Hand-over after the customer visit

The customer makes colour-measuring instruments and sells them to paint and print labs from a catalogue. Technicians there carry sample cards from stacks to measuring tables by hand, all day. He wants a bench-top jointed robot arm with a suction gripper for sheets, 600 a year.

The cards are A5. Their centres lie 320 to 350 mm from the arm's own centre, from bench level to 100 mm above it, and up to 120° to either side of straight ahead. The tables lean by as much as 30° toward the arm. Stack height is known only to 10 mm, and a landing must not crush the stack. A quarter turn may take 1 s, and positions must repeat within ±0.1 mm.

The rated load is 2 kg at the tool flange, besides the gripper. As a separate case, the wrist must take outside moments of 2.16 N m about pitch and 1.1 N m about roll.

What it has to fit:
- Bench: four M8 threads on a 156 mm square. The foot, sockets included, gets 220 mm of width and 300 mm of depth.
- One fitter lifts it into place, so 25 kg at most.
- Tool face to ISO 9409-1-31.5-4-M5, as labs will fit other tools. Four 4 mm air lines and four sensor signals must reach the forearm for them.
- The lab's blower gives 0.2 bar of suction through a hose of 25 mm bore.
- The controller, with 200 V servo amplifiers, stands in its own cabinet. One power cable and one signal cable come from it.

The rooms are dry and clean. No grease may reach a card. If power fails, the arm must not sink. Greasing and battery changes happen on the bench.

Works cost should stay under $7,500. We are a small machine builder. We cut no gears, and tools with moving slides are beyond the budget.

---

**1. From card to wrist to link lengths**

The cup lips hang 62 + 30 + 24 = 116 mm below the tool flange, and the flange lies 72 mm from the wrist's pitch axis. The wrist therefore works 188 mm above a flat card. I put the shoulder axis at 300 mm and make the links 250 and 160 mm. At bench level the wrist then reaches √(410² − 112²) = 394 mm out, against 350 asked.

The worst static case is the arm stretched level. The 20 N load alone gives 20 × 0.482 = 9.6 N m at the shoulder. With the weight of arm and gripper I estimate 32 N m.

**2. Why five axes on a column**

- A four-axis arm with level links is cheaper, but cannot lean a card by 30°.
- A sixth axis, forearm roll, costs another servo and gear. The tables lean toward the arm, so waist, three pitching joints and tool roll are enough.

**3. Gears for ±0.1 mm**

A planetary gear with 3 arc minutes of play moves the wrist by 3/60 × π/180 × 410 = 0.36 mm. I buy strain wave gear sets instead, with absolute encoders on the motors. Torque is motor × ratio × 70 %:

| Joint | Gives | Needs |
|---|---|---|
| Waist | 0.16 × 100 × 0.7 = 11 N m, peak 33 | about 1.4 kg m² × 6.3 rad/s² = 9 N m |
| Shoulder | 0.16 × 160 × 30/16 × 0.7 = 33.6, taken as 33 N m | about 32 N m |
| Elbow | 0.16 × 101 × 30/16 × 0.7 = 21 N m | about 12 N m |
| Wrist pitch | 0.048 × 100 × 20/16 × 0.7 = 4.2 N m | about 3 N m |
| Tool roll | 0.048 × 100 × 0.7 = 3.36, taken as 3.3 N m | 1.1 N m |

The needs of the first four are estimates from link masses. The gear sets are rated at 40, 24 and 5 N m for sizes 20, 17 and 11.

**4. Where five motors fit**

- *Shoulder.* A 50 W motor straight on the gear gives only 0.16 × 160 × 0.7 = 18 N m. Gear and motor in line would also be 119 mm long and fill the way of the cables. A 16:30 belt solves both, with the motor lying in the drum below. A braked motor there would end 87 mm from the centre, outside the 75 mm drum radius, so a thin brake sits on the gear's input shaft.
- *Waist.* Gear and motor stand in line in the column and end 0.5 mm above the floor plate.
- *Elbow and wrist pitch.* Each motor lies across its link and drives by belt.
- *Tool roll.* The motor reaches across the wrist axis and ends 34 mm behind it, under a cap. The cap passes the fork root by 1 mm. A brake would bring the motor to 60 mm behind the axis, where the fork root is at 57, so this joint has none.

**5. One bearing locates, the other floats**

Each pitching link is held on both sides. The gear's main bearing fixes it on one side. On the other side a thin bearing on a hollow stub shaft floats in its seat, so the two do not fight over casting tolerances. The waist bearing alone takes the tilting moment, so it is a crossed roller bearing, 50 × 80 × 13; the shoulder shares it and its gear case.

**6. Getting the harness past the waist**

The motor blocks the centre. The cables rise through a guide tube on a 60 mm radius, which travels in a curved slot in the base. Travel of ±150° leaves room for a single spoke, 27 mm wide at its narrowest, to carry the gear's seat. Two ribs and a curved web take the load from the spoke to the foot. A lug on the tube meets rubber buffers 1° beyond the software limit.

At the three pitching joints the harness crosses through the stub shafts and lies in a flat spiral under the cover, so it mostly bends and twists little. Four air tubes and two four-pin sensor sockets end at the forearm.

**7. Housings and covers at 600 a year**

The five housings are hollow and need cores. Die casting them would need slides, and milling them from solid turns most of the block to chips. They are sand cast in A356, each round one core, with 5 mm as the general wall and milled seats. In iron they would weigh 2.7 times as much, which breaks the 25 kg limit once the set weighs about 4.2 kg in aluminium; I estimate more than that.

The cost aim also shapes the covers. Seven ABS covers come from five two-plate moulds: the arm cover is symmetrical and fits both sides, and the two forearm covers share a mould with exchangeable inserts.

**8. A gripper that gives way**

Four 44 mm cups on 156 × 94 mm cover 200 × 138 mm of a 210 × 148 card. At 0.2 bar each holds 0.02 × π/4 × 41² = 26 N. Sprung cups with separate tubes would add parts and weight at the wrist. Here the cups screw into hollow PVC bars that are also the air duct, and the whole frame hangs on a short rail with 15 mm of lift. A sensor reports the landing after about 7 mm.

**Making**

- Most bearing and gear parts: C45, turned, with ground seats where the fit matters, blackened.
- Turntable, guide tube, drive plate and flange, two gear lids, gripper plates: 6061, turned or milled.
- Flat plates and harness carriers: steel sheet, laser cut, carriers bent.
- Suction bars: PVC, sawn, drilled and cemented.
- Bought: servos, gear sets, bearings, seals, belts, pulleys, shoulder brake, cups, rail, sensors, connectors.

**Assembly and service**

1. Build each gear aside, except the wrist pitch gear, which is built up in the fork. The cam goes in last, from the open back, into a flexible cup already seen to mesh evenly.
2. Lower the waist gear into the base; add turntable and shoulder.
3. Pass the shoulder motor through the 60 mm rear window.
4. Fit upper arm, forearm and wrist, each with gear, belt and stub shaft, then the roll gear.
5. Thread the tested harness, then close clips and earth screws through the windows.
6. Fit battery board, covers and gripper.

Every gear has a grease nipple and an outlet, reached through plugged holes, under a cover or, at the roll gear's outlet, from outside. The cells lie under the cover on the connector box.

**Check against the brief**

- Reach 350 mm: met, 394 at bench level. Table lean 30°: met, but the elbow stands at 117° of its 120° for the nearest card on the highest table. Swing ±120°: met, ±150°.
- A5 card: met, the cups cover 200 × 138 of its 210 × 148 mm. Stack error 10 mm: met, 15 mm of lift. Not crushing the stack: to be tested, as the suction frame's weight and part of the hose's rest on it.
- Quarter turn in 1 s: to be tested; top speed is 180°/s.
- ±0.1 mm: to be tested.
- 2 kg besides the gripper: to be tested. The shoulder has only about 1 N m in hand at full stretch. Its 32 N m must be worked out again from weighed links; above 33 it needs a stronger motor.
- Wrist moments: met as a case of their own. With wrist and gripper held level, pitch needs about 3 − 20 × 0.072 + 2.16 = 3.7 of 4.2 N m; roll needs 1.1 of 3.3. On top of gripper and 2 kg held level, pitch would need 3 + 2.16 = 5.2 N m, which is above its rated 4.2. If the gripper counts toward the 2.16 N m, about 0.5 kg is left for the cups with the tool level; the customer has yet to be asked which he means.
- Foot: met, 182 × 256 mm with sockets, of 220 × 300. Mass: met, 17.9 kg of 25 by estimate.
- Bench bolts, tool face, hose, two cables, air lines and signals: met, with 9 mm holes on 156 mm, four M5 on 31.5 mm round a 20 mm pilot, a 25 mm nipple, one power and one signal socket, four 4 mm tubes and four inputs.
- No grease on cards: lip seals, sealed bearings or blind lids close every gear; to be tested.
- No sinking: the shoulder brake holds about 0.62 × 160 = 99 N m against 32; elbow and wrist brakes are to be tested. Tool roll has no brake and may turn if an off-centre tool is leaned. It could then hit a hand. What moment the roll gear holds without power must be measured, warm and run in, and the manual must keep every leaned tool well below it.
- Service on the bench: met, grease points and cells are in reach with the foot bolted down.
- Waist loop safe from wear: missed. Beyond +120° it may brush the motor's brake leads. The loop carries the 200 V phases and must not wear through, so before release the brake leads have to be tied down clear of it over the whole ±150°. The first sweep has to show how near the loop comes to the motor's plugs. From that I must work out where the ties can sit without bending the leads too tightly. The model doesn't have these ties yet.
- $7,500: not costed; quotes for bought parts, castings and moulds, and the cost of machining and assembly, have to be added up first.

One open point, and other trade-offs I accept:
- Open: the outside sensor leads bend tightly at the ends of wrist travel. Their radius must be worked out against the cable's limit, and the loops lengthened if it is too small.
- The thin bearing retainers dish if their screws get full torque, so these get only 0.5 N m (M3) or 0.15 N m (M2).
- Milled casting edges need breaking by hand.

design.py (build123d, millimetres) builds the pieces and their assembly, and ends with product, the parts list, where each made piece names the folder of its shop programs. Its other words: bodies: what moves as one, the first standing still; joins: how the copies of a body hold; joints: a tree, each at 0 in the pose drawn; stops: copies that meet at the end of a range; couples: gears, screws, belts and cables; order: each copy with the way it comes from, and how far; show: about six seconds of the product at work; stands: false if it is held, hung or bolted down; mounted: what a wall, door or bench holds; yearly: how many are made in a year; spec: the ratings, loads, sizes and flows of such a product; drives: what moves each axis; tools: tool points with their payload; harnesses: wires and cables with their ends, holds and runs, cut to length. Part 1 of 5:

FILE: design.py
"""Link frames: X runs along the link, Y along its pitch axes. The belts lie on the -Y side, the harness on the +Y side."""
import math
from collections import defaultdict, namedtuple
from contextlib import contextmanager
from functools import cache
from types import SimpleNamespace as Sizes

from build123d import *


# ---- Axes
SHOULDER_Z, UPPER_ARM, FOREARM, WRIST = 300, 250, 160, 72
POSE = {"J1": 33, "J2": 45.5, "J3": 44.5, "J5": 90, "J6": 33}
RANGE = {"J1": (-150, 150), "J2": (-60, 120), "J3": (-110, 120), "J5": (-90, 90), "J6": (-200, 200)}
DRAFT = 1.2
LEAN = math.tan(math.radians(DRAFT))
WALL, COVER_WALL = 5, 2.2  # castings and mouldings
ARM_COVER_WALL = 3  # the harness glides on the long covers
STOCK, PRINT = 2, 16  # machining stock; length of the core prints

# ---- Base
COLUMN_R, COLUMN_TOP = 75, 157.5
COLUMN_BORE_R, BORED_Z = 71, 102  # machined above that height, where the guide tube runs
FOOT_X, FOOT_FRONT, FOOT_H, FOOT_LUGS = 91, -77, 16, (-44, 76, 110)
FOOT_PITCH, FOOT_MIDDLE = 156, 16  # square of the four M8 bench bolts
DATUM_X, DATUM_Y = 60, -79
BOX_X, BOX_REAR, BOX_FLOOR, DECK_Z = 64, 160, 6, 82  # connector box
ISLAND_R, ISLAND_H, SPOKE_X, SPOKE_T = 48, 28, 16, 12  # seat of the waist gear inside the curved cable slot
RIB_T, RIB_FOOT = 9, (-56, 6)  # two ribs lead the arm's overturning moment from the spoke down to the foot
APRON = Sizes(r=41, x=36, h=30)  # a curved web under the island, arched between the ribs, ties them together and spreads their load
SLOT_R = 60  # path of the guide tube

# ---- Shoulder
TABLE_Z, TABLE_RIM, TABLE_T = 158, 2.5, 10
DRUM_Z = TABLE_Z + TABLE_RIM + 0.2
TABLE_TOP = TABLE_Z + TABLE_T
DOME_R, DOME_CENTRE = 330, (-128, 0, -81)
NECK_Y, BARREL_R, THROAT_X, SCOOP_R = 41, 58, 35, 56
SPINE_X, SPINE_Z, COVER_X = -76, (172, 286), -77

# ---- Upper arm
HUB_R, ARM_Z, ARM_BLEND = 57, 43, 32
CHEEK_Y, SEAM_Y = NECK_Y + 1.2, 63
CAST_CHEEK_Y, FACED_X = CHEEK_Y + 1, 50  # the cheeks are milled round both axes; what stays as cast stands back
BELLY_Z, BELLY_Y = 47, 50
BLOCK = [(61, 0, 40), (78, -BELLY_Z, 18), (160, -BELLY_Z, 9), (188, 0, 12), (171, BELLY_Z, 9), (78, BELLY_Z, 18)]
RELIEF_X, RELIEF_Y, RELIEF_Z = 152, 58, (15, 35)  # the cheeks fall back here for the folded forearm
TRAY_Y, PAD_Y = 48, 53  # cast and machined floors under the covers
ARM_COVER = Sizes(high=28, crown=4, ridge=-100, bevel=23, flat=((31, 59), (229, 43)), seat=15,
                  screws=[(x, side * z) for x, z in ((33, 33.5), (207, 35)) for side in (1, -1)])

# ---- Forearm
FORK_R, FORK_X, WRIST_Y = 37, 103, 30.5
FORK_Y, FORK_ROOT = WRIST_Y + 1.5, 8.5
# Behind its ridge the crown falls away, and so passes under the upper arm's cast cheek when the elbow folds
FORE_COVER = Sizes(high=17.5, crown=7, ridge=80, bevel=25, flat=((70, 50), (144, 39)), seat=0, rear=(52, 62), screws=[(116, 33), (116, -33)])
OVAL = Sizes(x=15.5, z=6, r=4.5, spots=[(91, 28), (91, -28)], deep=0.6, groove=(0.8, 1.6))  # knock-outs; the groove round each leaves 0.6 to break

ROD = Sizes(d=4, at=(118, 22), thread=8, nut=20, foot=24, rise=12, reach=122, hook=148, r=16, tail=14)  # carries the upper hand lead clear of the wrist

# ---- Wrist
WRIST_R, SKIRT_R, SKIRT_X, CAP_X = 36, 38, (26, 47), -12
SKIRT_BAND = Sizes(d=73, long=5)  # milled round, next to the roll gear
CAP_H, CAP_R, CAP_CROWN, CAP_Z = 44, 48, 5, 33.9
EAR_R, EAR_Z, EAR_Y = 32, 26.5, (-14, 21)  # the bearing seats stand up inside the cap

# ---- Gripper, from the face of the tool flange
BAR, BAR_TOP, SIDE_BAR_X, SIDE_BAR_L, STUB_END = 30, -62, 78, 130, -130
BAR_Z = BAR_TOP - BAR / 2
CUP_Y, CUP_D, CUP_H, NIPPLE_Y, HOSE_D = 47, 44, 24, -113, 30


# ---- Hole patterns
def polar(r, angle):
    return r * math.cos(math.radians(angle)), r * math.sin(math.radians(angle))


def circle_of(d, count, start=0):
    return [polar(d / 2, start + 360 * k / count) for k in range(count)]


def corners_of(du, dv, u=0, v=0):
    return [(u + a * du, v + b * dv) for a, b in ((1, 1), (-1, 1), (-1, -1), (1, -1))]


def moved(spots, u, v=0):
    return [(a + u, b + v) for a, b in spots]


def swung(spots, angle):
    return [polar(math.hypot(a, b), angle + math.degrees(math.atan2(b, a))) for a, b in spots]


# ---- Standards
PITCH = {2: 0.4, 2.5: 0.45, 3: 0.5, 4: 0.7, 5: 0.8, 6: 1, 8: 1.25, 13.157: 1.337, 20.955: 1.814}
G_QUARTER, G_HALF = 13.157, 20.955  # ISO 228 pipe threads
CLEAR = {2: 2.4, 2.5: 2.9, 3: 3.4, 4: 4.5, 5: 5.5, 6: 6.6, 8: 9}
HEAD = {2: 3.8, 2.5: 4.5, 3: 5.5, 4: 7, 5: 8.5, 6: 10}
FLAT_HEAD = {2: 4.48, 3: 6.72}  # ISO 10642
KEY = {2: 1.5, 2.5: 2, 3: 2.5, 4: 3, 5: 4, 6: 5}
TIGHT, EASY, SNUG = 0.015, -0.03, -0.02  # on the diameter: a bearing's journal, a pilot, and a hole that grips an outer ring or a pin
SMALL_TIGHT, SMALL_SNUG = 0.005, -0.01  # the same for the input shafts' small bearings
CLOSE = -0.01  # a pilot that centres a gear's cam
PASSING = -0.01  # the end of an input shaft, which slides through its front bearing
THIN_TIGHT, SLIP = 0.01, 0.02  # the journal of a thin bearing with normal clearance, and the play of a ring that slides
CLAMP_GAP = 0.3  # stays open behind a bearing's clamp rings, so that they also grip a bearing that is 0.12 narrow

# ---- Bearings and seals: bore, outside, width
Ring = namedtuple("Ring", "d od w kind", defaults=("",))
BALL = {683: Ring(3, 7, 3), 688: Ring(8, 16, 5), 696: Ring(6, 15, 5), 608: Ring(8, 22, 7), 6805: Ring(25, 37, 7)}
SUPPORT, ELBOW_SUPPORT, LID_BEARING = Ring(50, 65, 7, "radial"), Ring(40, 52, 7, "radial"), Ring(4, 9, 2.5, "open")
SHAFT_SEAL = {4: Ring(4, 8, 2, "slim"), 8: Ring(8, 12, 3, "slim"), 9: Ring(9, 13, 3, "slim")}

# ---- Servo motors: face on z = 0, shaft along +Z
LARGE = Sizes(square=40, flange=5, pilot=30, pilot_h=2.5, pcd=46, screw=4, shaft=8, shaft_l=25, stator=37.5, brake=34.5, encoder=18, cap=36)
SMALL = Sizes(square=25, flange=4, pilot=20, pilot_h=1.8, pcd=28, screw=2.5, shaft=5, shaft_l=16, stator=38, brake=26, encoder=16, cap=23)
MOTOR_HOLES = -45  # the diagonal of the two flange holes
WAIST_MOTOR_TURN = 120  # with its flange, by two of the six holes: its plugs look away from the harness's moving loop
FLAT = 0.5  # depth of the flats under set screws
SOCKETS = {"power": (7.3, 7.3, 6.2), "encoder": (14.2, 4.9, 4.7), "brake": (6.2, 4.9, 4.7)}  # for Micro-Fit 2x2 (600 V), JST PH 6 and PH 2
TERMINAL_Z, TERMINAL_H = -22, 6  # socket box on the side of the large motor
# Place and turn of each socket in that box, and in the back of the small motor: the phases' pins lie 7.5 or more from the brake's and the encoder's
BOX_SOCKETS = {"power": (-4.5, 0, 0), "encoder": (9.5, 0, 0), "brake": (-13.5, 0, 90)}
BACK_SOCKETS = {"power": (-3, -4.5, 180), "encoder": (0, 4.6, 0), "brake": (6, -3, 90)}
LATCH = Sizes(w=5, reach=(5, 9))  # room for the power plug's latch outside its socket's wall


# ---- Strain wave cartridges: z runs from the output face in to the input side
def cartridge(**sizes):
    g = Sizes(**sizes)
    g.bearing_end = g.bearing_z + g.bearing.w
    g.journal_end = g.bearing_end - g.keep_spigot - CLAMP_GAP
    g.retainer_z = g.bearing_end + 2
    g.boss_z = g.retainer_z + 0.5
    g.boss_t = round(0.084 * g.pd, 1)
    g.spline_z = g.boss_z + g.cup
    g.floor_z = g.spline_z + g.w
    g.input_z = g.floor_z + 0.7
    g.wall_z = g.floor_z + 5
    g.retainer = min(g.bearing.d + 8, g.seal.d + 4)
    g.set_z = g.spline_z - g.hub_h / 2
    g.port_z = g.spline_z - 3
    g.spline_spots = circle_of(g.pcd, g.n, 180 / g.n)
    g.boss_spots = circle_of(g.boss_pcd, g.boss_n)
    return g


SIZE_20 = cartridge(name="20", od=70, w=7.5, pcd=62, n=12, screw=3, pd=50.8, cup=21.3, boss=32, boss_bore=16, boss_pcd=24, boss_n=8, boss_screw=3,
                    hub=20.9, hub_h=4.7, shaft=9, set=3, bearing=Ring(50, 80, 13), bearing_z=8, seal=Ring(55, 63, 5), ring_z=0.8,
                    flange=98, seat_z=25, body=78, nose=54, end_z=63.7, bolt=4, bolts=circle_of(88, 8, 22.5), out=5, outs=circle_of(38, 6),
                    keep=3, keep_l=8, keeps=circle_of(41, 6, 30), keep_spigot=2.5, front=BALL[688], back=BALL[608], motor=LARGE, motor_seal=Ring(8, 22, 7))
SIZE_17 = cartridge(name="17", od=60, w=6.5, pcd=54, n=12, screw=3, pd=43.2, cup=21.4, boss=27.2, boss_bore=11, boss_pcd=19, boss_n=6, boss_screw=3,
                    hub=18.8, hub_h=4.6, shaft=8, set=3, bearing=Ring(40, 65, 10), bearing_z=7, seal=Ring(45, 52, 4), ring_z=0.8,
                    flange=79, seat_z=21, body=65, end_z=52.4, bolt=3, bolts=circle_of(71.5, 8, 22.5), out=4, outs=circle_of(31, 6, 30),
                    keep=2, keep_l=6, keeps=circle_of(33.6, 6), keep_spigot=2, front=BALL[696], back=BALL[696], motor=None)
SIZE_11 = cartridge(name="11", od=40, w=5, pcd=35, n=6, screw=2.5, pd=27.9, cup=17.2, boss=17.5, boss_bore=7, boss_pcd=12.5, boss_n=6, boss_screw=2,
                    hub=12.5, hub_h=3.6, shaft=5, set=2, bearing=Ring(40, 52, 7), bearing_z=12.5, seal=Ring(40, 47, 4), ring_z=6,
                    flange=80, seat_z=WRIST - SKIRT_X[1], body=44, nose=36, end_z=52, bolt=3, bolts=[polar(32, a) for a in (35, 145, 215, 325)],
                    out=5, outs=circle_of(31.5, 4, 45), keep=2, keep_l=5, keeps=circle_of(33, 4), keep_spigot=1.5,
                    front=BALL[683], back=LID_BEARING, motor=SMALL, motor_seal=Ring(5, 10, 3))
SHIM = 0.15  # diamond-coated, in the one joint between flexspline and hub: it holds 150, 90 and 18 N m on sizes 20, 17 and 11
WASHER_T, NIPPLE_D, NIPPLE_L, O_RING = 2, 4, 1.6, 1.5
OUTLET, OUTLET_TURN = 3, -30  # its plug comes out for greasing, so that the old grease leaves there and no seal is pressed
CAM_RELIEF = 29  # in what lies on a size 11 ring gear
FRONT_Z, FRONT_SEAL_Z = 3, 9  # the input shaft's front bearing, and its seal on the grease side
LIGHTENING = [polar(33, a + half) for a in (-12, 12, 57, 79, 101, 123) for half in (0, 180)]  # blind holes under the roll gear's bearing ring
TOOL_BORE, TOOL_DOWEL = 20, (31.5 / 2, 0)  # ISO 9409-1-31.5-4-M5
J2_FACE, J3_FACE, J5_WEB = -58, -NECK_Y, (-17.5, EAR_Y[0])  # y of the output faces
J5_FACE = J5_WEB[0] + SIZE_11.boss_z - SHIM

# ---- Belts
HTD3 = Sizes(name="HTD 3M", pitch=3, width=6, back=0.8, land=0.38, tooth=1.15, flange=1, face=7.3, hub_h=6, hub=16, set=3)
HTD3_PLAIN = Sizes(**{**vars(HTD3), "hub_h": 0})  # no hub, so that the harness passes the shoulder's pulley; its set screw goes in between the teeth
GT2 = Sizes(name="GT2", pitch=2, width=4, back=0.38, land=0.25, tooth=0.7, flange=0.5, face=4.6, hub_h=4.2, hub=11, set=2)


def pulley_length(form):
    return 2 * form.flange + form.face + form.hub_h


def set_screw_z(form):
    return pulley_length(form) - (form.hub_h or pulley_length(form)) / 2


def belt_drive(form, small, large, teeth):
    r1, r2 = (n * form.pitch / (2 * math.pi) for n in (small, large))
    straight = form.pitch * teeth - math.pi * (r1 + r2)
    centres = (straight + math.sqrt(straight ** 2 - 8 * (r2 - r1) ** 2)) / 4
    return Sizes(form=form, small=small, large=large, teeth=teeth, r1=r1, r2=r2, centres=centres)


J2_BELT, J3_BELT, J5_BELT = belt_drive(HTD3, 16, 30, 95), belt_drive(HTD3, 16, 30, 106), belt_drive(GT2, 16, 20, 96)
J2_PULLEY_Y, J3_PULLEY_Y, J5_PULLEY_Y = 8.5, -63, -45.7
J2_MOTOR = (-18, round(SHOULDER_Z - math.sqrt(J2_BELT.centres ** 2 - 18 ** 2), 2))
J3_MOTOR_X, J5_MOTOR_X = round(UPPER_ARM - J3_BELT.centres, 2), round(FOREARM - J5_BELT.centres, 2)
# Travel of a motor from where its belt is taut: slack toward the gear, take-up away from it. Only the small pulleys have flanges.
J2_PLATE = Sizes(t=4, corner=(-42, 3), legs=(45, 25), z=(-20, 26), screw=4, clamps=(-2, 14), slack=5, take_up=1.5)
J3_PLATE = Sizes(t=4, x=26, y=34, screw=4, spots=corners_of(16, 28.5, 1.5), slack=5, take_up=1.5, motor=LARGE)
J5_PLATE = Sizes(t=2.5, sunk=2, x=25, y=13, screw=3, spots=corners_of(19, 7, 1), slack=2.5, take_up=1, motor=SMALL)
# The shoulder motor's bracket hangs on a rib of the housing; both come out through the rear window.
BRACKET = Sizes(x=(-50, -42), y=18, w=20, z=(185, 258), screw=5, screws=[(22, 234), (22, 252)], clip=243, rib=(16, 227, 259, 12))
SHOULDER_WINDOW = Sizes(y=30, z=44, r=5)
JACK = Sizes(d=8, long=12, tip=2, bears=2.5)  # its cone rides on the shoulder motor plate's upper edge and tightens the belt

# ---- Stub shafts, drive plates and stops
# Each support bearing is pressed on its stub at the bench, passes the cheek with it, and floats in its seat: the gear's bearing alone locates a link.
STUB = Sizes(bearing=SUPPORT, fit=TIGHT, bore=(55, 44), pilot=66, flange=82, t=4, reach=PAD_Y - NECK_Y, screw=4, spots=circle_of(74, 6, 30))
ELBOW_STUB = Sizes(bearing=ELBOW_SUPPORT, fit=TIGHT, bore=(48, 35), pilot=53, flange=72, t=4, reach=PAD_Y - NECK_Y, screw=4, spots=circle_of(64, 6, 30))
WRIST_STUB = Sizes(bearing=BALL[6805], fit=THIN_TIGHT, bore=(33, 21), pilot=38, flange=56, t=2.5, reach=NECK_Y - WRIST_Y, screw=3, spots=circle_of(46, 4, 45))
SLEEVE = Sizes(bore=30, pilot=44, flange=60, t=2.5, screw=3, spots=circle_of(53, 4, 45), lid=3, nipple=(0, 11), outlet=(0, -11))
ELBOW_LID = Sizes(bore=43.5, d=51.7, t=2.6, screw=2, spots=circle_of(47.6, 4))  # the oval cam, 42.2 long, passes the bore
BACK_20 = Sizes(bore=52, d=76, t=3.5, screw=3, spots=circle_of(66, 6), boss=(58, 2))  # the waist's motor flange and the shoulder's lid; the oval cam, 49.3 long, passes the bore
ROLL_BACK = Sizes(shoulder=6.2, scallop=5)  # the roll gear's tapped shoulder, and the room for its screws' heads
CLAMP_RING = Sizes(d=64, bore=48.5, lip=1, sunk=1.2, screw=2, spots=circle_of(57.5, 6, 30))  # holds the wrist's pitch bearing in its seat
DRIVE_PLATE = Sizes(pilot=100, r=52, tail=(65, 38), t=5, spots=[polar(58.5, a) for a in (-31, -11, 11, 31)])
BRAKE = Sizes(d=48, h=14, disc=35, spots=circle_of(42, 3, 30))
TABLE_BOLTS, TABLE_DOWEL, TABLE_PILOT = circle_of(126, 5), polar(63, 108), 143.2
# The guide tube hangs from a flange under the turntable, and the sector under that flange is the waist's moving stop: half angle, depth.
# It is oval along its path: the harness fills 43% of it, and the finished plugs pass.
TUBE = Sizes(r=SLOT_R, ends=(178, 182), bore=18, wide=20.6, play=0.2, drop=55, flange=(24, 6), lug=(13, 24), mouth=1, screws=[polar(62, 180 + a) for a in (19, -19)])

# ---- Electrics and air
CLIP = Sizes(d=14, w=8, t=1, screw=12.5, end=16.5)
SMALL_CLIP = Sizes(d=5, w=7, t=1, screw=7, end=10.5)
BASE_CLIP, ARM_CLIPS, FOREARM_CLIP, FORK_CLIP = (0, 98, 23), (84, 152), (63, 18, -19.5), (124.5, 0)
BASE_TIE = Sizes(at=(-28, 76, BOX_FLOOR), turn=245)  # holds the waist motor's leads
WRIST_CLIP = (-21, EAR_Y[1], -9)  # inside the support bearing's ear
# At each pitch axis a bent strip on the inner link reaches out through the hollow stub and holds the harness still in it.
# From the strip's clip the harness lies in a flat spiral under the cover, which winds and unwinds: it bends, and is not twisted.
# r and angle place the strip's outer face on its link; the shoulder's strip stands outside the belt and leans inward.
# A tie post on the inner face keeps the harness off the stub's turning bore: height on the strip, length, slant of the harness.
J2_CARRIER = Sizes(r=19.5, angle=160, lean=5.5, t=2, w=14, foot=9, high=72, head=0, clip=56.5, post=(34, 12, 58), screws=[(5, 3.2), (5, -3.2)])
J3_CARRIER = Sizes(r=13, angle=45, lean=0, t=2, w=14, foot=8.5, high=66, head=0, clip=50.5, post=(31, 12, -42), screws=[(5, 3.2), (5, -3.2)])
J5_CARRIER = Sizes(r=8, angle=145, lean=0, t=1.5, w=8, foot=24, high=26.3, head=14, clip=5, post=(20, 10, -25), screws=[(14, 0), (20.5, 0)])
ARM_SLANTS, FORK_SLANT, HEAD_SLANT = (-20, 0), 42, 20  # the clips at the ends of the spirals point along them


def carrier_screws(c, angle):
    return swung(moved(c.screws, c.r), angle)


# One earth wire to a screw: on each link the feed and its motor's tail, and in the base also the strap to the connector plate.
BASE_EARTHS, SHOULDER_EARTHS, EARTH_PAD_X = [(-27, 98), (-27, 110), (27, 110)], [(-24, 250), (-24, 262)], -44
ARM_EARTHS, FOREARM_EARTHS, WRIST_EARTHS = [(84, -24), (84, 27)], [(112, -9.5), (118, -23)], [(16, -26), (0, -26)]
EARTH_STACK = Sizes(toothed=0.5, lug=0.8, spring=0.8)
AIR_PORTS = [(x + along, z) for x, z in OVAL.spots for along in (1.5, -8.5)]  # two under each knock-out
PANEL = Sizes(x=61, z=(6, 78), t=3, screws=corners_of(55, 24, 0, 42), sockets=[(-35, 42), (35, 42)], unions=corners_of(8, 7, 0, 42), earths=[(0, 65), (18, 65)])
RECEPTACLE = Sizes(w=20, h=48, screws=[(0, 29), (0, -29)], inside=8)
# Headers behind the receptacles: place across and along, width, length, depth. For Micro-Fit 2x6 and 2x4, and for JST PHD 2x9 and 2x8.
POWER_HEADERS, SIGNAL_HEADERS = [(0, 10, 7.3, 19.3, 6.2), (0, -12, 7.3, 13.3, 6.2)], [(4.5, 0, 5.4, 20.2, 4.7), (-4.5, 0, 5.4, 18.2, 4.7)]
FLOOR_PLATE = Sizes(half=73.5, r=30, t=1.5, z=3.8, screws=corners_of(66, 44))
BOARD = Sizes(x=48, y=30, t=1.6, at=(0, 116), lift=6, holes=corners_of(43, 25), cells=[(17.5 * k, 3) for k in range(-2, 3)], plugs=((-14, -22), (21, -22)))
CELL_D, CELL_L = 14.5, 25  # half AA
SOCKET_PLATE = Sizes(x=(80, 110), z=33, notch=(101, 18), t=1.5, lift=8, hole=10.2, sockets=[(89, 25), (89, -25)], screws=[(106, 22), (106, -22)])
BATTERY_COVER = Sizes(x=62, y=37, high=29, seat=20, screws=[(55.5, 0), (-55.5, 0)])
SHOULDER_COVER = Sizes(x=52, y=36, high=6, seat=0, screws=corners_of(46, 30), z=228)

# ---- Details of the outside
WRIST_CAP = Sizes(seat=25, screws=corners_of(24, 8), slot=(13, 1.5), slot_z=5)
MARK = Sizes(y=-20, z=297, w=20, h=18, t=1.5, x=BARREL_R - 2, screws=[(-4, 0), (4, 0)], plug=(1, 297))  # origin plate and jig hole
LOCK_HOLE = (3, 189)

# ---- Gripper slide
ADAPTER = Sizes(x=20, front=-20, t=8, screws=[(12, 34), (-12, 34)])
# The pilot alone centres the adapter. The dowel only stops it turning, in a radial slot whose floor keeps the dowel in the flange
DOWEL_SLOT = Sizes(long=5.6, wide=5.03, r=2.2, deep=6.5)
UPRIGHT = Sizes(y=(30, 38), low=-68, sink=4.2, rail=[(0, z) for z in (-13.5, -33.5, -53.5)], pin=(7.3, -59.5))
SLIDER = Sizes(x=10.5, t=5, z=(-109, -23), flag=(12.2, 12), screws=[(0, BAR_Z + 10.5), (0, BAR_Z - 10.5)])
CARRIAGE_Z, CARRIAGE_L, RAIL_L = -43.5, 29, 50  # miniature rail 9
CARRIAGE_SPOTS = corners_of(7.5, 5, 0, CARRIAGE_Z)
LIFT = -ADAPTER.t - SLIDER.z[1]
SENSOR = Sizes(x=(13, 27), deep=20, z=(-42, -9), screws=[(17, -27), (17, -36)], lead_z=-13)
LIFT_SENSOR = Sizes(deep=14, spot=(-11, -17), spot_d=4)  # clear of the flange screws; its active spot faces the slider's flag
AIRWAY, SPIGOT_D, SPIGOT_L = 11.8, 22, 6


# ======== Machined features
# side: the way the face looks; level: where it lies; spots: in the two other axes; size: a diameter or a window; turn and about: for a hole in a jig.
Cut = namedtuple("Cut", "kind what side level size depth spots through turn about", defaults=(((0, 0),), False, 0, "Z"))
# Stepped round pieces along Z from start: (diameter, z at which it ends). A step of diameter 0 is the floor of a blind bore.
Turned = namedtuple("Turned", "start outside inside cuts edge", defaults=((), (), 0.4))


def hard_stop(joint, pin_angle, **sizes):
    """A pin or lug that swings in a groove. A buffer fills each end, and the two meet pad apart, overrun degrees beyond the software limit."""
    s = Sizes(joint=joint, **sizes)
    apart = 2 * math.degrees(math.asin(s.pad / (2 * s.r)))
    low, high = sorted(pin_angle(value) for value in RANGE[joint])
    s.ends = low - s.overrun - apart, high + s.overrun + apart
    s.face = apart / 2 if s.pin else apart - TUBE.lug[0]  # degrees from an end to the radius that its buffer's face follows
    return s


# The waist's buffers take the loaded arm at full speed, 6.7 J, in 3.5 of stroke; the others bear their drive's peak torque at 10 N/mm2
J1_STOP = hard_stop("J1", lambda j1: 90 + j1, r=SLOT_R, pin=0, wide=22, deep=18, high=15, pad=15.9, overrun=1)
J2_STOP = hard_stop("J2", lambda j2: 90 - j2, r=44, pin=16, long=26, wide=17, deep=14.5, high=14, pad=8, overrun=2)
J3_STOP = hard_stop("J3", lambda j3: 180 + j3, r=34.5, pin=12, long=26, wide=13, deep=14.5, high=14, pad=6, overrun=2)
J5_STOP = hard_stop("J5", lambda j5: j5, r=27, pin=8, long=16, wide=9, deep=6.2, high=6, pad=4, overrun=2)
CABLE_SLOT = Sizes(r=SLOT_R, wide=J1_STOP.wide, ends=(-66, 246))
GROOVE_WALL_Y = NECK_Y - 18  # inner face of the wall behind the stop grooves
ISLAND_Z, J2_SEAT, J3_SEAT = TABLE_Z - SIZE_20.seat_z, J2_FACE + SIZE_20.seat_z, J3_FACE + SIZE_17.seat_z
LUG_Z = ISLAND_Z + J1_STOP.deep  # top of the waist's fixed stop, cast on the spoke
FOOT_HOLES = corners_of(FOOT_PITCH / 2, FOOT_PITCH / 2, 0, FOOT_MIDDLE)
ELBOW, KNUCKLE = [(UPPER_ARM, 0)], [(FOREARM, 0)]
STOP_PINS = (J2_STOP, J2_STOP.r), (J3_STOP, UPPER_ARM - J3_STOP.r)  # along the upper arm
J2_PORT, J3_PORT = 157.5, -135  # the grease ports look at the shoulder cover, and at two plugs in the back of the elbow

BASE_CUTS = [
    Cut("pocket", "floor plate recess", "-Z", 0, (FLOOR_PLATE.half + 0.5, FLOOR_PLATE.half + 0.5, FLOOR_PLATE.r), FLOOR_PLATE.z),
    Cut("tap", "floor plate screws", "-Z", FLOOR_PLATE.z, 4, 8, FLOOR_PLATE.screws),
    Cut("drill", "bench bolts", "-Z", 0, CLEAR[8], FOOT_H + 1, FOOT_HOLES, True),
    Cut("spotface", "bench bolt seats", "+Z", FOOT_H + 1, 18, 3.5, FOOT_HOLES),
    Cut("recess", "column mouth", "+Z", COLUMN_TOP, 2 * COLUMN_BORE_R, COLUMN_TOP - LUG_Z),
    Cut("recess", "island", "+Z", LUG_Z, SIZE_20.flange + 8, J1_STOP.deep),
    Cut("groove", "stop groove", "+Z", LUG_Z, J1_STOP, J1_STOP.deep),
    Cut("groove", "cable slot", "+Z", ISLAND_Z, CABLE_SLOT, ISLAND_Z - BORED_Z + 1),
    Cut("bore", "waist gear seat", "+Z", ISLAND_Z, SIZE_20.body, ISLAND_H, through=True),
    Cut("tap", "waist gear screws", "+Z", ISLAND_Z, SIZE_20.bolt, 12, SIZE_20.bolts),
    Cut("tap", "board and cover standoffs", "+Z", DECK_Z, 3, 7, moved(BOARD.holes + BATTERY_COVER.screws, *BOARD.at), True),
    Cut("spotface", "clip and earth seats", "+Z", BASE_CLIP[2] + 2, 18, 2, [(CLIP.screw, BASE_CLIP[1]), *BASE_EARTHS]),
    Cut("tap", "clip screw", "+Z", BASE_CLIP[2], 3, 8, [(CLIP.screw, BASE_CLIP[1])]),
    Cut("tap", "earth screws", "+Z", BASE_CLIP[2], 4, 9, BASE_EARTHS),
    Cut("tap", "connector plate screws", "+Y", BOX_REAR, 4, 8, PANEL.screws, True),
    *[Cut("drill", "way to the grease ports", "+Y", COLUMN_R, 8, COLUMN_R - SIZE_20.body / 2 + 1, [(0, TABLE_Z - SIZE_20.port_z)], True, turn) for turn in (0, -OUTLET_TURN)],
]
SHOULDER_CUTS = [
    Cut("recess", "turntable seat", "-Z", DRUM_Z, TABLE_PILOT, TABLE_TOP - DRUM_Z),
    Cut("tap", "turntable screws", "-Z", TABLE_TOP, 6, 12, TABLE_BOLTS),
    Cut("ream", "turntable dowel", "-Z", TABLE_TOP, 4, 8, [TABLE_DOWEL]),
    Cut("recess", "gear flange seat", "-Y", -NECK_Y, SIZE_20.flange + 1, J2_SEAT + NECK_Y, [(0, SHOULDER_Z)]),
    Cut("bore", "shoulder gear seat", "-Y", J2_SEAT, SIZE_20.body, 11, [(0, SHOULDER_Z)], True),
    Cut("tap", "shoulder gear screws", "-Y", J2_SEAT, SIZE_20.bolt, 11, moved(swung(SIZE_20.bolts, -J2_PORT), 0, SHOULDER_Z), True),
    Cut("spotface", "transport lock seat", "-Y", -COLUMN_R, 9, 0.6, [LOCK_HOLE]),
    Cut("tap", "transport lock", "-Y", -COLUMN_R, 6, WALL + 0.5, [LOCK_HOLE], True),
    Cut("bore", "support bearing seat", "+Y", NECK_Y, SUPPORT.od + SLIP, NECK_Y - GROOVE_WALL_Y, [(0, SHOULDER_Z)], True),
    Cut("groove", "stop groove", "+Y", NECK_Y, J2_STOP, J2_STOP.deep, [(0, SHOULDER_Z)]),
    Cut("tap", "cover screws", "-X", COVER_X, 3, WALL + 1, [(y, SHOULDER_COVER.z + x) for x, y in SHOULDER_COVER.screws], True),
    Cut("pocket", "motor bracket seat", "-X", BRACKET.x[1] - STOCK, (BRACKET.w / 2 + 0.5, 22, 5.5), STOCK, [(BRACKET.y, BRACKET.clip)]),
    Cut("tap", "motor bracket screws", "-X", BRACKET.x[1], BRACKET.screw, BRACKET.rib[-1], BRACKET.screws, True),
    Cut("pocket", "earth seat", "-X", EARTH_PAD_X - STOCK, (9, 15, 5.5), STOCK, moved(SHOULDER_EARTHS[:1], 3.5, 6)),
    Cut("tap", "earth screws", "-X", EARTH_PAD_X, 4, 8, SHOULDER_EARTHS),
    Cut("pocket", "origin plate seat", "+X", BARREL_R, (MARK.w / 2 + 0.3, MARK.h / 2 + 0.3, 2.5), BARREL_R - MARK.x, [(MARK.y, MARK.z)]),
    Cut("tap", "origin plate screws", "+X", MARK.x, 2, 4.5, moved(MARK.screws, MARK.y, MARK.z)),
    Cut("spotface", "jig hole seat", "+X", BARREL_R, 8, 1, [MARK.plug]),
    Cut("tap", "jig hole", "+X", BARREL_R - 1, 4, 7.5, [MARK.plug]),
]


def plate_seat(p, x, level, depth, r):
    """The pocket in which a motor plate slides."""
    return Cut("pocket", "motor plate seat", "-Y", level, (p.x + (p.slack + p.take_up) / 2 + 0.5, p.y + 0.5, r), depth, [(x + (p.slack - p.take_up) / 2, 0)])


UPPER_ARM_CUTS = [
    Cut("bore", "drive plate seat", "-Y", -SEAM_Y, DRIVE_PLATE.pilot, SEAM_Y - CHEEK_Y, through=True),
    Cut("tap", "drive plate screws", "-Y", -SEAM_Y, 5, 12.5, DRIVE_PLATE.spots),
    plate_seat(J3_PLATE, J3_MOTOR_X, -SEAM_Y, SEAM_Y - PAD_Y, 5.5),
    Cut("tap", "motor plate screws", "-Y", -PAD_Y, J3_PLATE.screw, 10, moved(J3_PLATE.spots, J3_MOTOR_X), True),
    Cut("recess", "shoulder stub seat", "+Y", SEAM_Y, STUB.flange + 2, SEAM_Y - PAD_Y),
    Cut("bore", "shoulder stub pilot", "+Y", PAD_Y, STUB.pilot, PAD_Y - CHEEK_Y, through=True),
    Cut("tap", "shoulder stub screws", "+Y", PAD_Y, STUB.screw, PAD_Y - CHEEK_Y, STUB.spots, True),
    *[cut for s, x in STOP_PINS for cut in (
        Cut("spotface", "stop pin seat", "+Y", SEAM_Y, s.pin + 5, SEAM_Y - PAD_Y, [(x, 0)]),
        Cut("ream", "stop pin", "+Y", PAD_Y, s.pin + SNUG, PAD_Y - CHEEK_Y, [(x, 0)], True))],
    Cut("tap", "standoffs and clips", "+Y", SEAM_Y, 3, 8, ARM_COVER.screws[:2] + [(x, CLIP.screw) for x in ARM_CLIPS]),
    Cut("tap", "earth screws", "+Y", SEAM_Y, 4, 9, ARM_EARTHS),
    *[cut for side, s in (("-Y", -1), ("+Y", 1)) for cut in (
        Cut("recess", "elbow flange seat", side, s * SEAM_Y, ELBOW_STUB.flange + 4, SEAM_Y - PAD_Y, ELBOW),
        Cut("bore", "elbow pilot", side, s * PAD_Y, ELBOW_STUB.pilot, PAD_Y - CHEEK_Y, ELBOW, True),
        Cut("tap", "elbow flange screws", side, s * PAD_Y, ELBOW_STUB.screw, PAD_Y - CHEEK_Y, moved(ELBOW_STUB.spots, UPPER_ARM), True),
        Cut("tap", "cover standoffs", side, s * SEAM_Y, 3, 7, ARM_COVER.screws[2:], True))],
]
FOREARM_FLOOR = -33  # inner face of the belt-side wall
ELBOW_GREASE_WAYS = [Cut("drill", "way to the grease ports", "+X", ARM_Z, 8, WALL + 0.5, [(J3_FACE + SIZE_17.port_z, 0)], True, J3_PORT + turn, "Y")
                     for turn in (0, OUTLET_TURN)]
FOREARM_CUTS = [
    Cut("recess", "gear flange seat", "-Y", -NECK_Y, SIZE_17.flange + 0.6, SIZE_17.seat_z),
    Cut("bore", "elbow gear seat", "-Y", J3_SEAT, SIZE_17.body, 10, through=True),
    Cut("tap", "elbow gear screws", "-Y", J3_SEAT, SIZE_17.bolt, 10, SIZE_17.bolts, True),
    plate_seat(J5_PLATE, J5_MOTOR_X, -NECK_Y, J5_PLATE.sunk, 3.5),
    Cut("tap", "front motor plate screws", "-Y", J5_PLATE.sunk - NECK_Y, J5_PLATE.screw, 7.5, moved(J5_PLATE.spots[::3], J5_MOTOR_X)),
    Cut("tap", "rear motor plate screws", "-Y", J5_PLATE.sunk - NECK_Y, J5_PLATE.screw, 7.5, moved(J5_PLATE.spots[1:3], J5_MOTOR_X), True),
    Cut("tap", "air ports", "-Y", -NECK_Y, 5, NECK_Y + FOREARM_FLOOR + 1.5, AIR_PORTS, True),
    Cut("bore", "wrist sleeve pilot", "-Y", -NECK_Y, SLEEVE.pilot, NECK_Y - FORK_Y, KNUCKLE, True),
    Cut("tap", "sleeve and cover screws", "-Y", -NECK_Y, 3, NECK_Y - FORK_Y, moved(SLEEVE.spots, FOREARM) + FORE_COVER.screws, True),
    Cut("bore", "support bearing seat", "+Y", NECK_Y, ELBOW_SUPPORT.od + SLIP, NECK_Y - GROOVE_WALL_Y, through=True),
    Cut("groove", "stop groove", "+Y", NECK_Y, J3_STOP, J3_STOP.deep),
    Cut("bore", "wrist stub pilot", "+Y", NECK_Y, WRIST_STUB.pilot, NECK_Y - FORK_Y, KNUCKLE, True),
    Cut("tap", "stub, cover and clip screws", "+Y", NECK_Y, 3, NECK_Y - FORK_Y, [*moved(WRIST_STUB.spots, FOREARM), *FORE_COVER.screws, FORK_CLIP], True),
    Cut("tap", "cable support", "+Y", NECK_Y, ROD.d, NECK_Y - FORK_Y, [ROD.at], True),
    Cut("ream", "stop pin", "+Y", NECK_Y, J5_STOP.pin + SNUG, NECK_Y - FORK_Y, [(FOREARM + J5_STOP.r, 0)], True),
    Cut("tap", "socket plate standoffs", "+Y", NECK_Y, 3, 6.5, SOCKET_PLATE.screws),
    Cut("tap", "earth screws", "+Y", NECK_Y, 4, NECK_Y - FORK_Y, FOREARM_EARTHS, True),
    Cut("spotface", "air fitting seats", "+Y", FOREARM_FLOOR + 1.5, 9, 1.5, AIR_PORTS),
    Cut("tap", "clip screw", "+Y", FOREARM_CLIP[1], 3, 8, [(FOREARM_CLIP[0], FOREARM_CLIP[2] - CLIP.screw)]),
]
CLAMP_DEEP = CLAMP_RING.sunk + CLAMP_GAP
WRIST_CUTS = [
    Cut("recess", "clamp ring seat", "-Y", -WRIST_Y, CLAMP_RING.d + 0.6, CLAMP_DEEP),
    Cut("bore", "pitch bearing seat", "-Y", CLAMP_DEEP - WRIST_Y, SIZE_11.bearing.od + SNUG, SIZE_11.bearing.w - CLAMP_DEEP),
    Cut("tap", "clamp ring screws", "-Y", CLAMP_DEEP - WRIST_Y, CLAMP_RING.screw, 6, CLAMP_RING.spots),
    Cut("recess", "inner ring relief", "-Y", SIZE_11.bearing.w - WRIST_Y, 48, 0.5),
    Cut("recess", "flexspline well", "-Y", -WRIST_Y, SLEEVE.bore, WRIST_Y + J5_WEB[0]),
    Cut("ream", "flexspline pilot", "-Y", J5_WEB[0], SIZE_11.boss_bore, J5_WEB[1] - J5_WEB[0], through=True),
    Cut("tap", "flexspline screws", "-Y", J5_WEB[0], SIZE_11.boss_screw, J5_WEB[1] - J5_WEB[0], SIZE_11.boss_spots, True),
    Cut("bore", "support bearing seat", "+Y", WRIST_Y, WRIST_STUB.bearing.od + SLIP, WRIST_STUB.bearing.w + 0.4),
    Cut("groove", "stop groove", "+Y", WRIST_Y, J5_STOP, J5_STOP.deep),
    Cut("tap", "clip and carrier screws", "+Y", WRIST_Y, 3, WRIST_Y - EAR_Y[1],
        [(WRIST_CLIP[0], WRIST_CLIP[2] - SMALL_CLIP.screw), *carrier_screws(J5_CARRIER, J5_CARRIER.angle)], True),
    Cut("bore", "roll gear seat", "+X", SKIRT_X[1], SIZE_11.body, SIZE_11.end_z - SIZE_11.seat_z + 0.5),
    Cut("tap", "roll gear screws", "+X", SKIRT_X[1], SIZE_11.bolt, 11, [(y, x) for x, y in SIZE_11.bolts]),
    Cut("drill", "way to the grease nipple", "-Z", -SKIRT_R, 8, SKIRT_R - SIZE_11.body / 2 + 1, [(WRIST - SIZE_11.port_z, 0)], True),
    Cut("tap", "cap standoffs", "-X", CAP_X, 3, 7, [(y, x) for x, y in WRIST_CAP.screws]),
    Cut("tap", "earth screws", "-X", CAP_X, 3, 7, WRIST_EARTHS),
]


def sunk(what, side, level, screw, sink, thickness, spots):
    """Clearance holes with counterbores for cap screws."""
    return [Cut("drill", what, side, level, CLEAR[screw], thickness, spots, True), Cut("spotface", what, side, level, HEAD[screw] + 0.5, sink, spots)]


def countersunk(what, side, level, screw, thickness, spots):
    return [Cut("drill", what, side, level, CLEAR[screw], thickness, spots, True), Cut("countersink", what, side, level, FLAT_HEAD[screw], FLAT_HEAD[screw] / 2, spots)]


BACK_HOLES = Cut("drill", "lid screws", "+Z", SIZE_20.wall_z + BACK_20.t, CLEAR[BACK_20.screw], BACK_20.t, BACK_20.spots, True)


def grease_outlet(g):
    """Beside the nipple; on the roll gear, in the rim of the flange."""
    if g is SIZE_11:
        return Cut("tap", "grease outlet", "+X", g.flange / 2, OUTLET, 5, [(0, g.boss_z)])
    return Cut("tap", "grease outlet", "+X", g.body / 2, OUTLET, (g.body - g.od) / 2, [(0, g.port_z)], True, OUTLET_TURN)


def gear_case(g):
    """Open at the back: the cam goes in last, into a flexspline that already lies in its ring gear."""
    outlet, bore = grease_outlet(g), SLEEVE.bore if g is SIZE_11 else g.od
    cuts = [Cut("drill", "mounting screws", "-Z", g.bearing_z - 1, CLEAR[g.bolt], g.seat_z - g.bearing_z + 1, g.bolts, True),
            Cut("ream", "grease port", "+X", g.body / 2, NIPPLE_D, (g.body - bore) / 2 + 0.5, [(0, g.port_z)], True), outlet]
    if g is SIZE_11:  # too slim for a back wall: ring gear and motor flange share one bore
        inside = [(g.retainer + 3, g.boss_z), (g.od + 0.6, g.spline_z - ROLL_BACK.shoulder), (bore, g.spline_z), (g.od, g.wall_z)]
        cuts += [Cut("tap", "ring gear screws", "+Z", g.spline_z, g.screw, ROLL_BACK.shoulder, g.spline_spots, True),
                 Cut("drill", "grease way", "+X", outlet.level, 2, (g.flange - g.od) / 2, outlet.spots, True),
                 Cut("spotface", "lightening holes", "-Z", g.bearing_z - 1, 9, 12, LIGHTENING)]
    else:
        back = BACK_20 if g is SIZE_20 else ELBOW_LID
        rim = [(back.bore, g.wall_z - 0.8 * O_RING), (back.bore + 2.5 * O_RING, g.wall_z)] if g is SIZE_20 else [(back.bore, g.wall_z)]
        inside = [(g.od + 0.6, g.spline_z + 1), (g.od, g.floor_z), (g.pcd - g.screw - 1, g.input_z), *rim]
        cuts += [Cut("tap", what, "+Z", g.wall_z, d, g.wall_z - g.floor_z, spots, True)
                 for what, d, spots in (("ring gear screws", g.screw, g.spline_spots), ("lid screws", back.screw, back.spots))]
    return Turned(g.bearing_z - 1, [(g.flange, g.seat_z), (g.body + EASY, g.wall_z)], [(g.bearing.od, g.bearing_end), *inside], cuts)


def motor_flange(g):
    """Centres a motor, and the cam on its shaft, in the case; the motor's pilot goes in to its root."""
    m, seal, well = g.motor, g.motor_seal, g.end_z - g.motor.pilot_h - 0.2
    threads = Cut("tap", "motor screws", "+Z", g.end_z, m.screw, m.screw + 2.3, circle_of(m.pcd, 2, -MOTOR_HOLES))
    if g is SIZE_11:
        return Turned(g.floor_z, [(g.od + CLOSE, g.wall_z), (g.nose, g.end_z)], [(CAM_RELIEF, g.input_z), (seal.od, well), (m.pilot, g.end_z)],
                      [Cut("spotface", "room for the screw heads", "+Z", g.end_z, ROLL_BACK.scallop, g.end_z - g.wall_z, g.spline_spots),
                       Cut("drill", "ring gear screws", "+Z", g.wall_z, CLEAR[g.screw], g.wall_z - g.floor_z, g.spline_spots, True), threads], 0.2)
    b = BACK_20
    return Turned(g.input_z, [(b.bore + CLOSE, g.wall_z), (b.d, g.wall_z + b.t), (g.nose, g.end_z)],
                  [(seal.od, g.input_z + seal.w), (seal.od - 3, well), (m.pilot, g.end_z)], [BACK_HOLES, threads], 0.2)


def bearing_ring(g):
    seal_end, face = g.ring_z + 1 + g.seal.w, g.bearing_z - 1 - CLAMP_GAP
    return Turned(g.ring_z, [(g.flange, face), (g.bearing.od + EASY, g.bearing_z)],
                  [(g.seal.od - 3, g.ring_z + 1), (g.seal.od, seal_end), ((g.bearing.d + g.bearing.od) // 2 + 2, g.bearing_z)],
                  sunk("mounting screws", "-Z", g.ring_z, g.bolt, g.bolt + 0.1, face - g.ring_z, g.bolts), 0.3)


def hub_nose(g):
    """The bearing's journal, and the face and pilot that carry the flexspline."""
    return [(g.bearing.d + TIGHT, g.journal_end), (g.boss, g.boss_z - SHIM), (g.boss_bore + EASY, g.boss_z + 2)]


def hub_threads(g):
    return [Cut("tap", "flexspline screws", "+Z", g.boss_z - SHIM, g.boss_screw, 2.4 * g.boss_screw, g.boss_spots),
            Cut("tap", "retainer screws", "+Z", g.journal_end, g.keep, g.keep_l - 0.8, g.keeps)]


def output_hub(g):
    seal = SHAFT_SEAL[g.shaft]
    return Turned(0, [(g.seal.d, g.bearing_z), *hub_nose(g)],
                  [(g.front.od + SMALL_SNUG, FRONT_Z + g.front.w), (seal.od, FRONT_SEAL_Z + seal.w), (g.shaft + 1, g.boss_z + 2)],
                  [Cut("tap", "link screws", "-Z", 0, g.out, 9.5, g.outs), *hub_threads(g)], 0.3)

def retainer(g):
    """Clamps the output bearing's inner ring, and carries no torque."""
    start = g.bearing_end - g.keep_spigot
    return Turned(start, [(g.bearing.d - 0.1, g.bearing_end), (g.retainer, g.retainer_z)], [(g.boss + 0.5, g.retainer_z)],
                  sunk("retainer screws", "+Z", g.retainer_z, g.keep, g.keep + 0.1, g.retainer_z - start, g.keeps), 0.3)


def input_shaft(g, start, shoulder, end, flats, front_fit=SMALL_TIGHT):
    """An end that reaches beyond the front bearing is eased, so that the cam enters its flexspline by hand before the journal grips."""
    collar, eased = g.spline_z - g.hub_h, [(g.front.d + PASSING, FRONT_Z)] * (start < FRONT_Z)
    steps = [*eased, (g.front.d + front_fit, shoulder), (g.shaft, collar - 3), (g.shaft + 2.5, collar), (g.shaft, g.input_z), (g.back.d + SMALL_TIGHT, end)]
    return Turned(start, steps, (), [Cut("flat", "set screw flat", "+X", d / 2 + SMALL_TIGHT, (d / 2, (b - a) / 2), FLAT + SMALL_TIGHT, [(0, (a + b) / 2)])
                                     for d, a, b in [(g.shaft, collar + 0.3, g.spline_z + 1), *flats]], 0.2)


def stub_shaft(s):
    """The harness glides over its flange, so the screws have round heads, or flat ones at the wrist."""
    end, (mouth, bore) = s.reach + s.bearing.w, s.bore
    holes = countersunk("flange screws", "-Z", -s.t, s.screw, s.t, s.spots) if s is WRIST_STUB else [Cut("drill", "flange screws", "-Z", -s.t, CLEAR[s.screw], s.t, s.spots, True)]
    return Turned(-s.t, [(s.flange, 0), (s.pilot + EASY, s.reach - 1), (s.bearing.d + 3.5, s.reach), (s.bearing.d + s.fit, end)],
                  [(mouth, s.reach - 4)] * (mouth > bore) + [(bore, end)], holes, 0.8)


TOOL_FLANGE = Turned(0, [(SIZE_11.seal.d, SIZE_11.bearing_z - 1.2), (44, SIZE_11.bearing_z), *hub_nose(SIZE_11)], [(TOOL_BORE, 6), (0, SIZE_11.boss_z + 2)],
                     [Cut("tap", "tool screws", "-Z", 0, SIZE_11.out, 9, SIZE_11.outs), Cut("ream", "tool dowel", "-Z", 0, 5, 8, [TOOL_DOWEL]), *hub_threads(SIZE_11)], 0.3)
PLATE_Z = -SEAM_Y - J2_FACE - DRIVE_PLATE.t  # outer face of the drive plate
J2_END, J3_END, J5_END = J2_PULLEY_Y - J2_FACE + pulley_length(HTD3_PLAIN), J3_PULLEY_Y - J3_FACE - pulley_length(HTD3), J5_FACE - J5_PULLEY_Y + pulley_length(GT2)
J2_SHAFT = input_shaft(SIZE_20, PLATE_Z - BRAKE.h + 1, 8, J2_END, [(8, PLATE_Z - BRAKE.h, PLATE_Z), (8, J2_END - HTD3.face, J2_END + 1)])
J3_SHAFT = input_shaft(SIZE_17, J3_END, 8, SIZE_17.input_z + BALL[696].w, [(6, J3_END - 1, J3_END + HTD3.hub_h)])
# The wrist gear's pilot centres the flexspline in the housing, clamps it, and carries the input shaft's front bearing on a shoulder.
PILOT_FACE = SIZE_11.boss_z + SIZE_11.boss_t
PILOT_SEAT = PILOT_FACE + 1
PILOT_END = PILOT_SEAT + SIZE_11.front.w
WRIST_PILOT = Turned(SIZE_11.boss_z - 3, [(SIZE_11.boss_bore + EASY, PILOT_FACE), (SIZE_11.boss + 1, PILOT_END)],
                     [(0, PILOT_SEAT - 0.4), (5.5, PILOT_SEAT), (SIZE_11.front.od + SMALL_SNUG, PILOT_END)],
                     [Cut("drill", "flexspline screws", "+Z", PILOT_END, CLEAR[SIZE_11.boss_screw], PILOT_END - PILOT_FACE, SIZE_11.boss_spots, True)], 0.2)
J5_SHAFT = input_shaft(SIZE_11, PILOT_SEAT, PILOT_END, J5_END, [(4, J5_END - GT2.hub_h, J5_END + 1)], -SMALL_TIGHT)
SLEEVE_Z = J5_FACE + NECK_Y
WRIST_SLEEVE = Turned(J5_FACE + WRIST_Y - SIZE_11.bearing.w,
                      [(SIZE_11.bearing.d - SLIP, J5_FACE + WRIST_Y), (SLEEVE.pilot + EASY, SLEEVE_Z), (SLEEVE.flange, SLEEVE_Z + SLEEVE.t)],
                      [(SLEEVE.bore, SIZE_11.spline_z), (SIZE_11.od, SLEEVE_Z + SLEEVE.t)],
                      [Cut("drill", "flange screws", "+Z", SLEEVE_Z + SLEEVE.t, CLEAR[SLEEVE.screw], SLEEVE.t, SLEEVE.spots, True),
                       Cut("tap", "ring gear screws", "+Z", SIZE_11.spline_z, SIZE_11.screw, 5.5, SIZE_11.spline_spots)])
LID_Z, LID_SEAL_Z = SIZE_11.floor_z + SLEEVE.lid, SIZE_11.input_z + LID_BEARING.w + 0.1
LID_END = LID_SEAL_Z + SHAFT_SEAL[4].w + 0.1
WRIST_LID = Turned(SIZE_11.floor_z, [(SIZE_11.od + EASY, LID_Z), (14, LID_END)], [(CAM_RELIEF, SIZE_11.input_z), (LID_BEARING.od + SLIP / 2, LID_SEAL_Z), (SHAFT_SEAL[4].od, LID_END)],
                   [Cut("drill", "ring gear screws", "+Z", LID_Z, CLEAR[SIZE_11.screw], SLEEVE.lid, SIZE_11.spline_spots, True),
                    Cut("ream", "grease port", "+Z", LID_Z, NIPPLE_D, SLEEVE.lid, [SLEEVE.nipple], True),
                    Cut("tap", "grease outlet", "+Z", LID_Z, OUTLET, SLEEVE.lid, [SLEEVE.outlet], True)], 0.3)
ELBOW_LID_Z, ELBOW_LID_SEAT = SIZE_17.end_z + ELBOW_LID.t, SIZE_17.input_z + SIZE_17.back.w + 0.1
ELBOW_GEAR_LID = Turned(SIZE_17.input_z, [(ELBOW_LID.bore + EASY, SIZE_17.end_z), (ELBOW_LID.d, ELBOW_LID_Z)],
                        [(SIZE_17.back.od + SLIP / 2, ELBOW_LID_SEAT), (12, ELBOW_LID_SEAT + 0.5), (0, ELBOW_LID_Z)],
                        [Cut("drill", "lid screws", "+Z", ELBOW_LID_Z, 2.2, ELBOW_LID.t, ELBOW_LID.spots, True),
                         Cut("tap", "carrier screws", "+Z", ELBOW_LID_Z, 3, ELBOW_LID_Z - SIZE_17.input_z, carrier_screws(J3_CARRIER, -J3_CARRIER.angle - J3_PORT), True)], 0.3)
SHOULDER_LID_Z, SHOULDER_LID_SEAT = SIZE_20.end_z + BACK_20.boss[1], SIZE_20.input_z + SIZE_20.back.w + 0.1
SHOULDER_GEAR_LID = Turned(SIZE_20.input_z, [(BACK_20.bore + CLOSE, SIZE_20.wall_z), (BACK_20.d, BACK_HOLES.level), (BACK_20.boss[0], SHOULDER_LID_Z)],
                           [(SIZE_20.back.od + SLIP / 2, SHOULDER_LID_SEAT), (SIZE_20.back.od - 3, SHOULDER_LID_SEAT + 1), (SHAFT_SEAL[8].od, SHOULDER_LID_Z - 1), (9, SHOULDER_LID_Z)],
                           [BACK_HOLES, Cut("tap", "carrier screws", "+Z", SHOULDER_LID_Z, 3, 7, carrier_screws(J2_CARRIER, -J2_CARRIER.angle - J2_PORT))], 0.3)
# The clamp ring's z = 0 is the wrist's side face. Its lip lies on the outer ring, in the gap to the fork.
WRIST_CLAMP_RING = Turned(-CLAMP_RING.sunk, [(CLAMP_RING.d, CLAMP_RING.lip)], [(SIZE_11.bearing.od + 0.2, 0), (CLAMP_RING.bore, CLAMP_RING.lip)],
                          countersunk("clamp screws", "+Z", CLAMP_RING.lip, CLAMP_RING.screw, CLAMP_RING.lip + CLAMP_RING.sunk, CLAMP_RING.spots), 0.2)
FLANGE_L = ELBOW_STUB.reach + ELBOW_STUB.t
DRIVE_FLANGE = Turned(-FLANGE_L, [(ELBOW_STUB.flange, -ELBOW_STUB.reach), (ELBOW_STUB.pilot + EASY, 0), (SIZE_17.front.od + EASY, FRONT_Z)], [(12, FRONT_Z)],
                      [Cut("drill", "flange screws", "-Z", -FLANGE_L, CLEAR[ELBOW_STUB.screw], ELBOW_STUB.t, ELBOW_STUB.spots, True),
                       *sunk("hub screws", "-Z", -FLANGE_L, SIZE_17.out, FLANGE_L / 2, FLANGE_L, SIZE_17.outs)])
TURNTABLE = Turned(-FRONT_Z, [(SIZE_20.front.od + EASY, 0), (2 * COLUMN_R - 2, TABLE_RIM), (TABLE_PILOT - 0.1, TABLE_T)], (),
                   [*sunk("hub screws", "+Z", TABLE_T, SIZE_20.out, 5.5, TABLE_T, SIZE_20.outs),
                    *sunk("guide tube screws", "+Z", TABLE_T, 4, 4, TABLE_T, TUBE.screws),
                    Cut("drill", "shoulder screws", "+Z", TABLE_T, CLEAR[6], TABLE_T, TABLE_BOLTS, True),
                    Cut("ream", "shoulder dowel", "+Z", TABLE_T, 4 + SNUG, TABLE_T, [TABLE_DOWEL], True),
                    *[Cut("groove", "guide tube seat", side, level, TUBE, TABLE_T / 2 + 0.2) for side, level in (("+Z", TABLE_T), ("-Z", 0))]])

GUIDE_TUBE_CUTS = [Cut("tap", "flange screws", "+Z", 0, 4, TUBE.flange[1], TUBE.screws, True)]
DRIVE_PLATE_CUTS = [
    Cut("drill", "input shaft", "-Z", PLATE_Z, 13.5, 3 - PLATE_Z, through=True),
    *sunk("hub screws", "-Z", PLATE_Z, SIZE_20.out, 5.5, -PLATE_Z, SIZE_20.outs),
    Cut("drill", "arm screws", "+Z", PLATE_Z + DRIVE_PLATE.t, CLEAR[5], DRIVE_PLATE.t, DRIVE_PLATE.spots, True),
    Cut("tap", "brake screws and standoffs", "-Z", PLATE_Z, 3, -PLATE_Z, BRAKE.spots + ARM_COVER.screws[:2], True),
]
J2_CLAMPS = [(BRACKET.y, z) for z in J2_PLATE.clamps]
JACK_SPOT = (BRACKET.y, J2_MOTOR[1] + J2_PLATE.z[1] + JACK.bears)
BRACKET_T = BRACKET.x[1] - BRACKET.x[0]
BRACKET_CUTS = [
    Cut("pocket", "clamp screw slots", "-X", BRACKET.x[0], (2.3, 2.3 + (J2_PLATE.slack + J2_PLATE.take_up) / 2, 2.2), BRACKET_T,
        moved(J2_CLAMPS, 0, J2_MOTOR[1] + (J2_PLATE.slack - J2_PLATE.take_up) / 2), True),
    *[Cut("tap", what, "-X", BRACKET.x[0], d, BRACKET_T, [spot], True) for what, d, spot in (("jack screw", JACK.d, JACK_SPOT), ("clip screw", 3, (BRACKET.y, BRACKET.clip)))],
    Cut("drill", "rib screws", "-X", BRACKET.x[0], CLEAR[BRACKET.screw], BRACKET_T, BRACKET.screws, True),
]
J2_PLATE_AXIS = J2_MOTOR[0] - J2_PLATE.corner[0]  # from the angle's heel
J2_PLATE_CUTS = [
    Cut("bore", "motor pilot", "-Y", 0, LARGE.pilot, J2_PLATE.t, [(J2_PLATE_AXIS, 0)], True),
    Cut("tap", "motor screws", "-Y", 0, LARGE.screw, J2_PLATE.t, moved(circle_of(LARGE.pcd, 2, -MOTOR_HOLES), J2_PLATE_AXIS), True),
    Cut("tap", "clamp screws", "-X", 0, J2_PLATE.screw, J2_PLATE.t, moved(J2_CLAMPS, -J2_PLATE.corner[1]), True),
]
ADAPTER_CUTS = [
    *sunk("flange screws", "-Z", -ADAPTER.t, SIZE_11.out, 5.2, ADAPTER.t, SIZE_11.outs),
    Cut("pocket", "dowel slot", "+Z", 0, (DOWEL_SLOT.long / 2, DOWEL_SLOT.wide / 2, DOWEL_SLOT.r), DOWEL_SLOT.deep, [TOOL_DOWEL]),
    Cut("drill", "upright screws", "+Z", 0, CLEAR[4], ADAPTER.t, ADAPTER.screws, True),
]
UPRIGHT_T = UPRIGHT.y[1] - UPRIGHT.y[0]
UPRIGHT_CUTS = [
    *sunk("rail screws", "+Y", UPRIGHT.y[1], 4, UPRIGHT.sink, UPRIGHT_T, UPRIGHT.rail),
    Cut("tap", "sensor screws", "+Y", UPRIGHT.y[1], 3, UPRIGHT_T, [(s * x, z) for x, z in SENSOR.screws for s in (1, -1)], True),
    Cut("ream", "stop pin", "+Y", UPRIGHT.y[1], 3 + SNUG, UPRIGHT_T, [UPRIGHT.pin], True),
    Cut("tap", "adapter screws", "+Z", -ADAPTER.t, 4, 10, ADAPTER.screws),
]
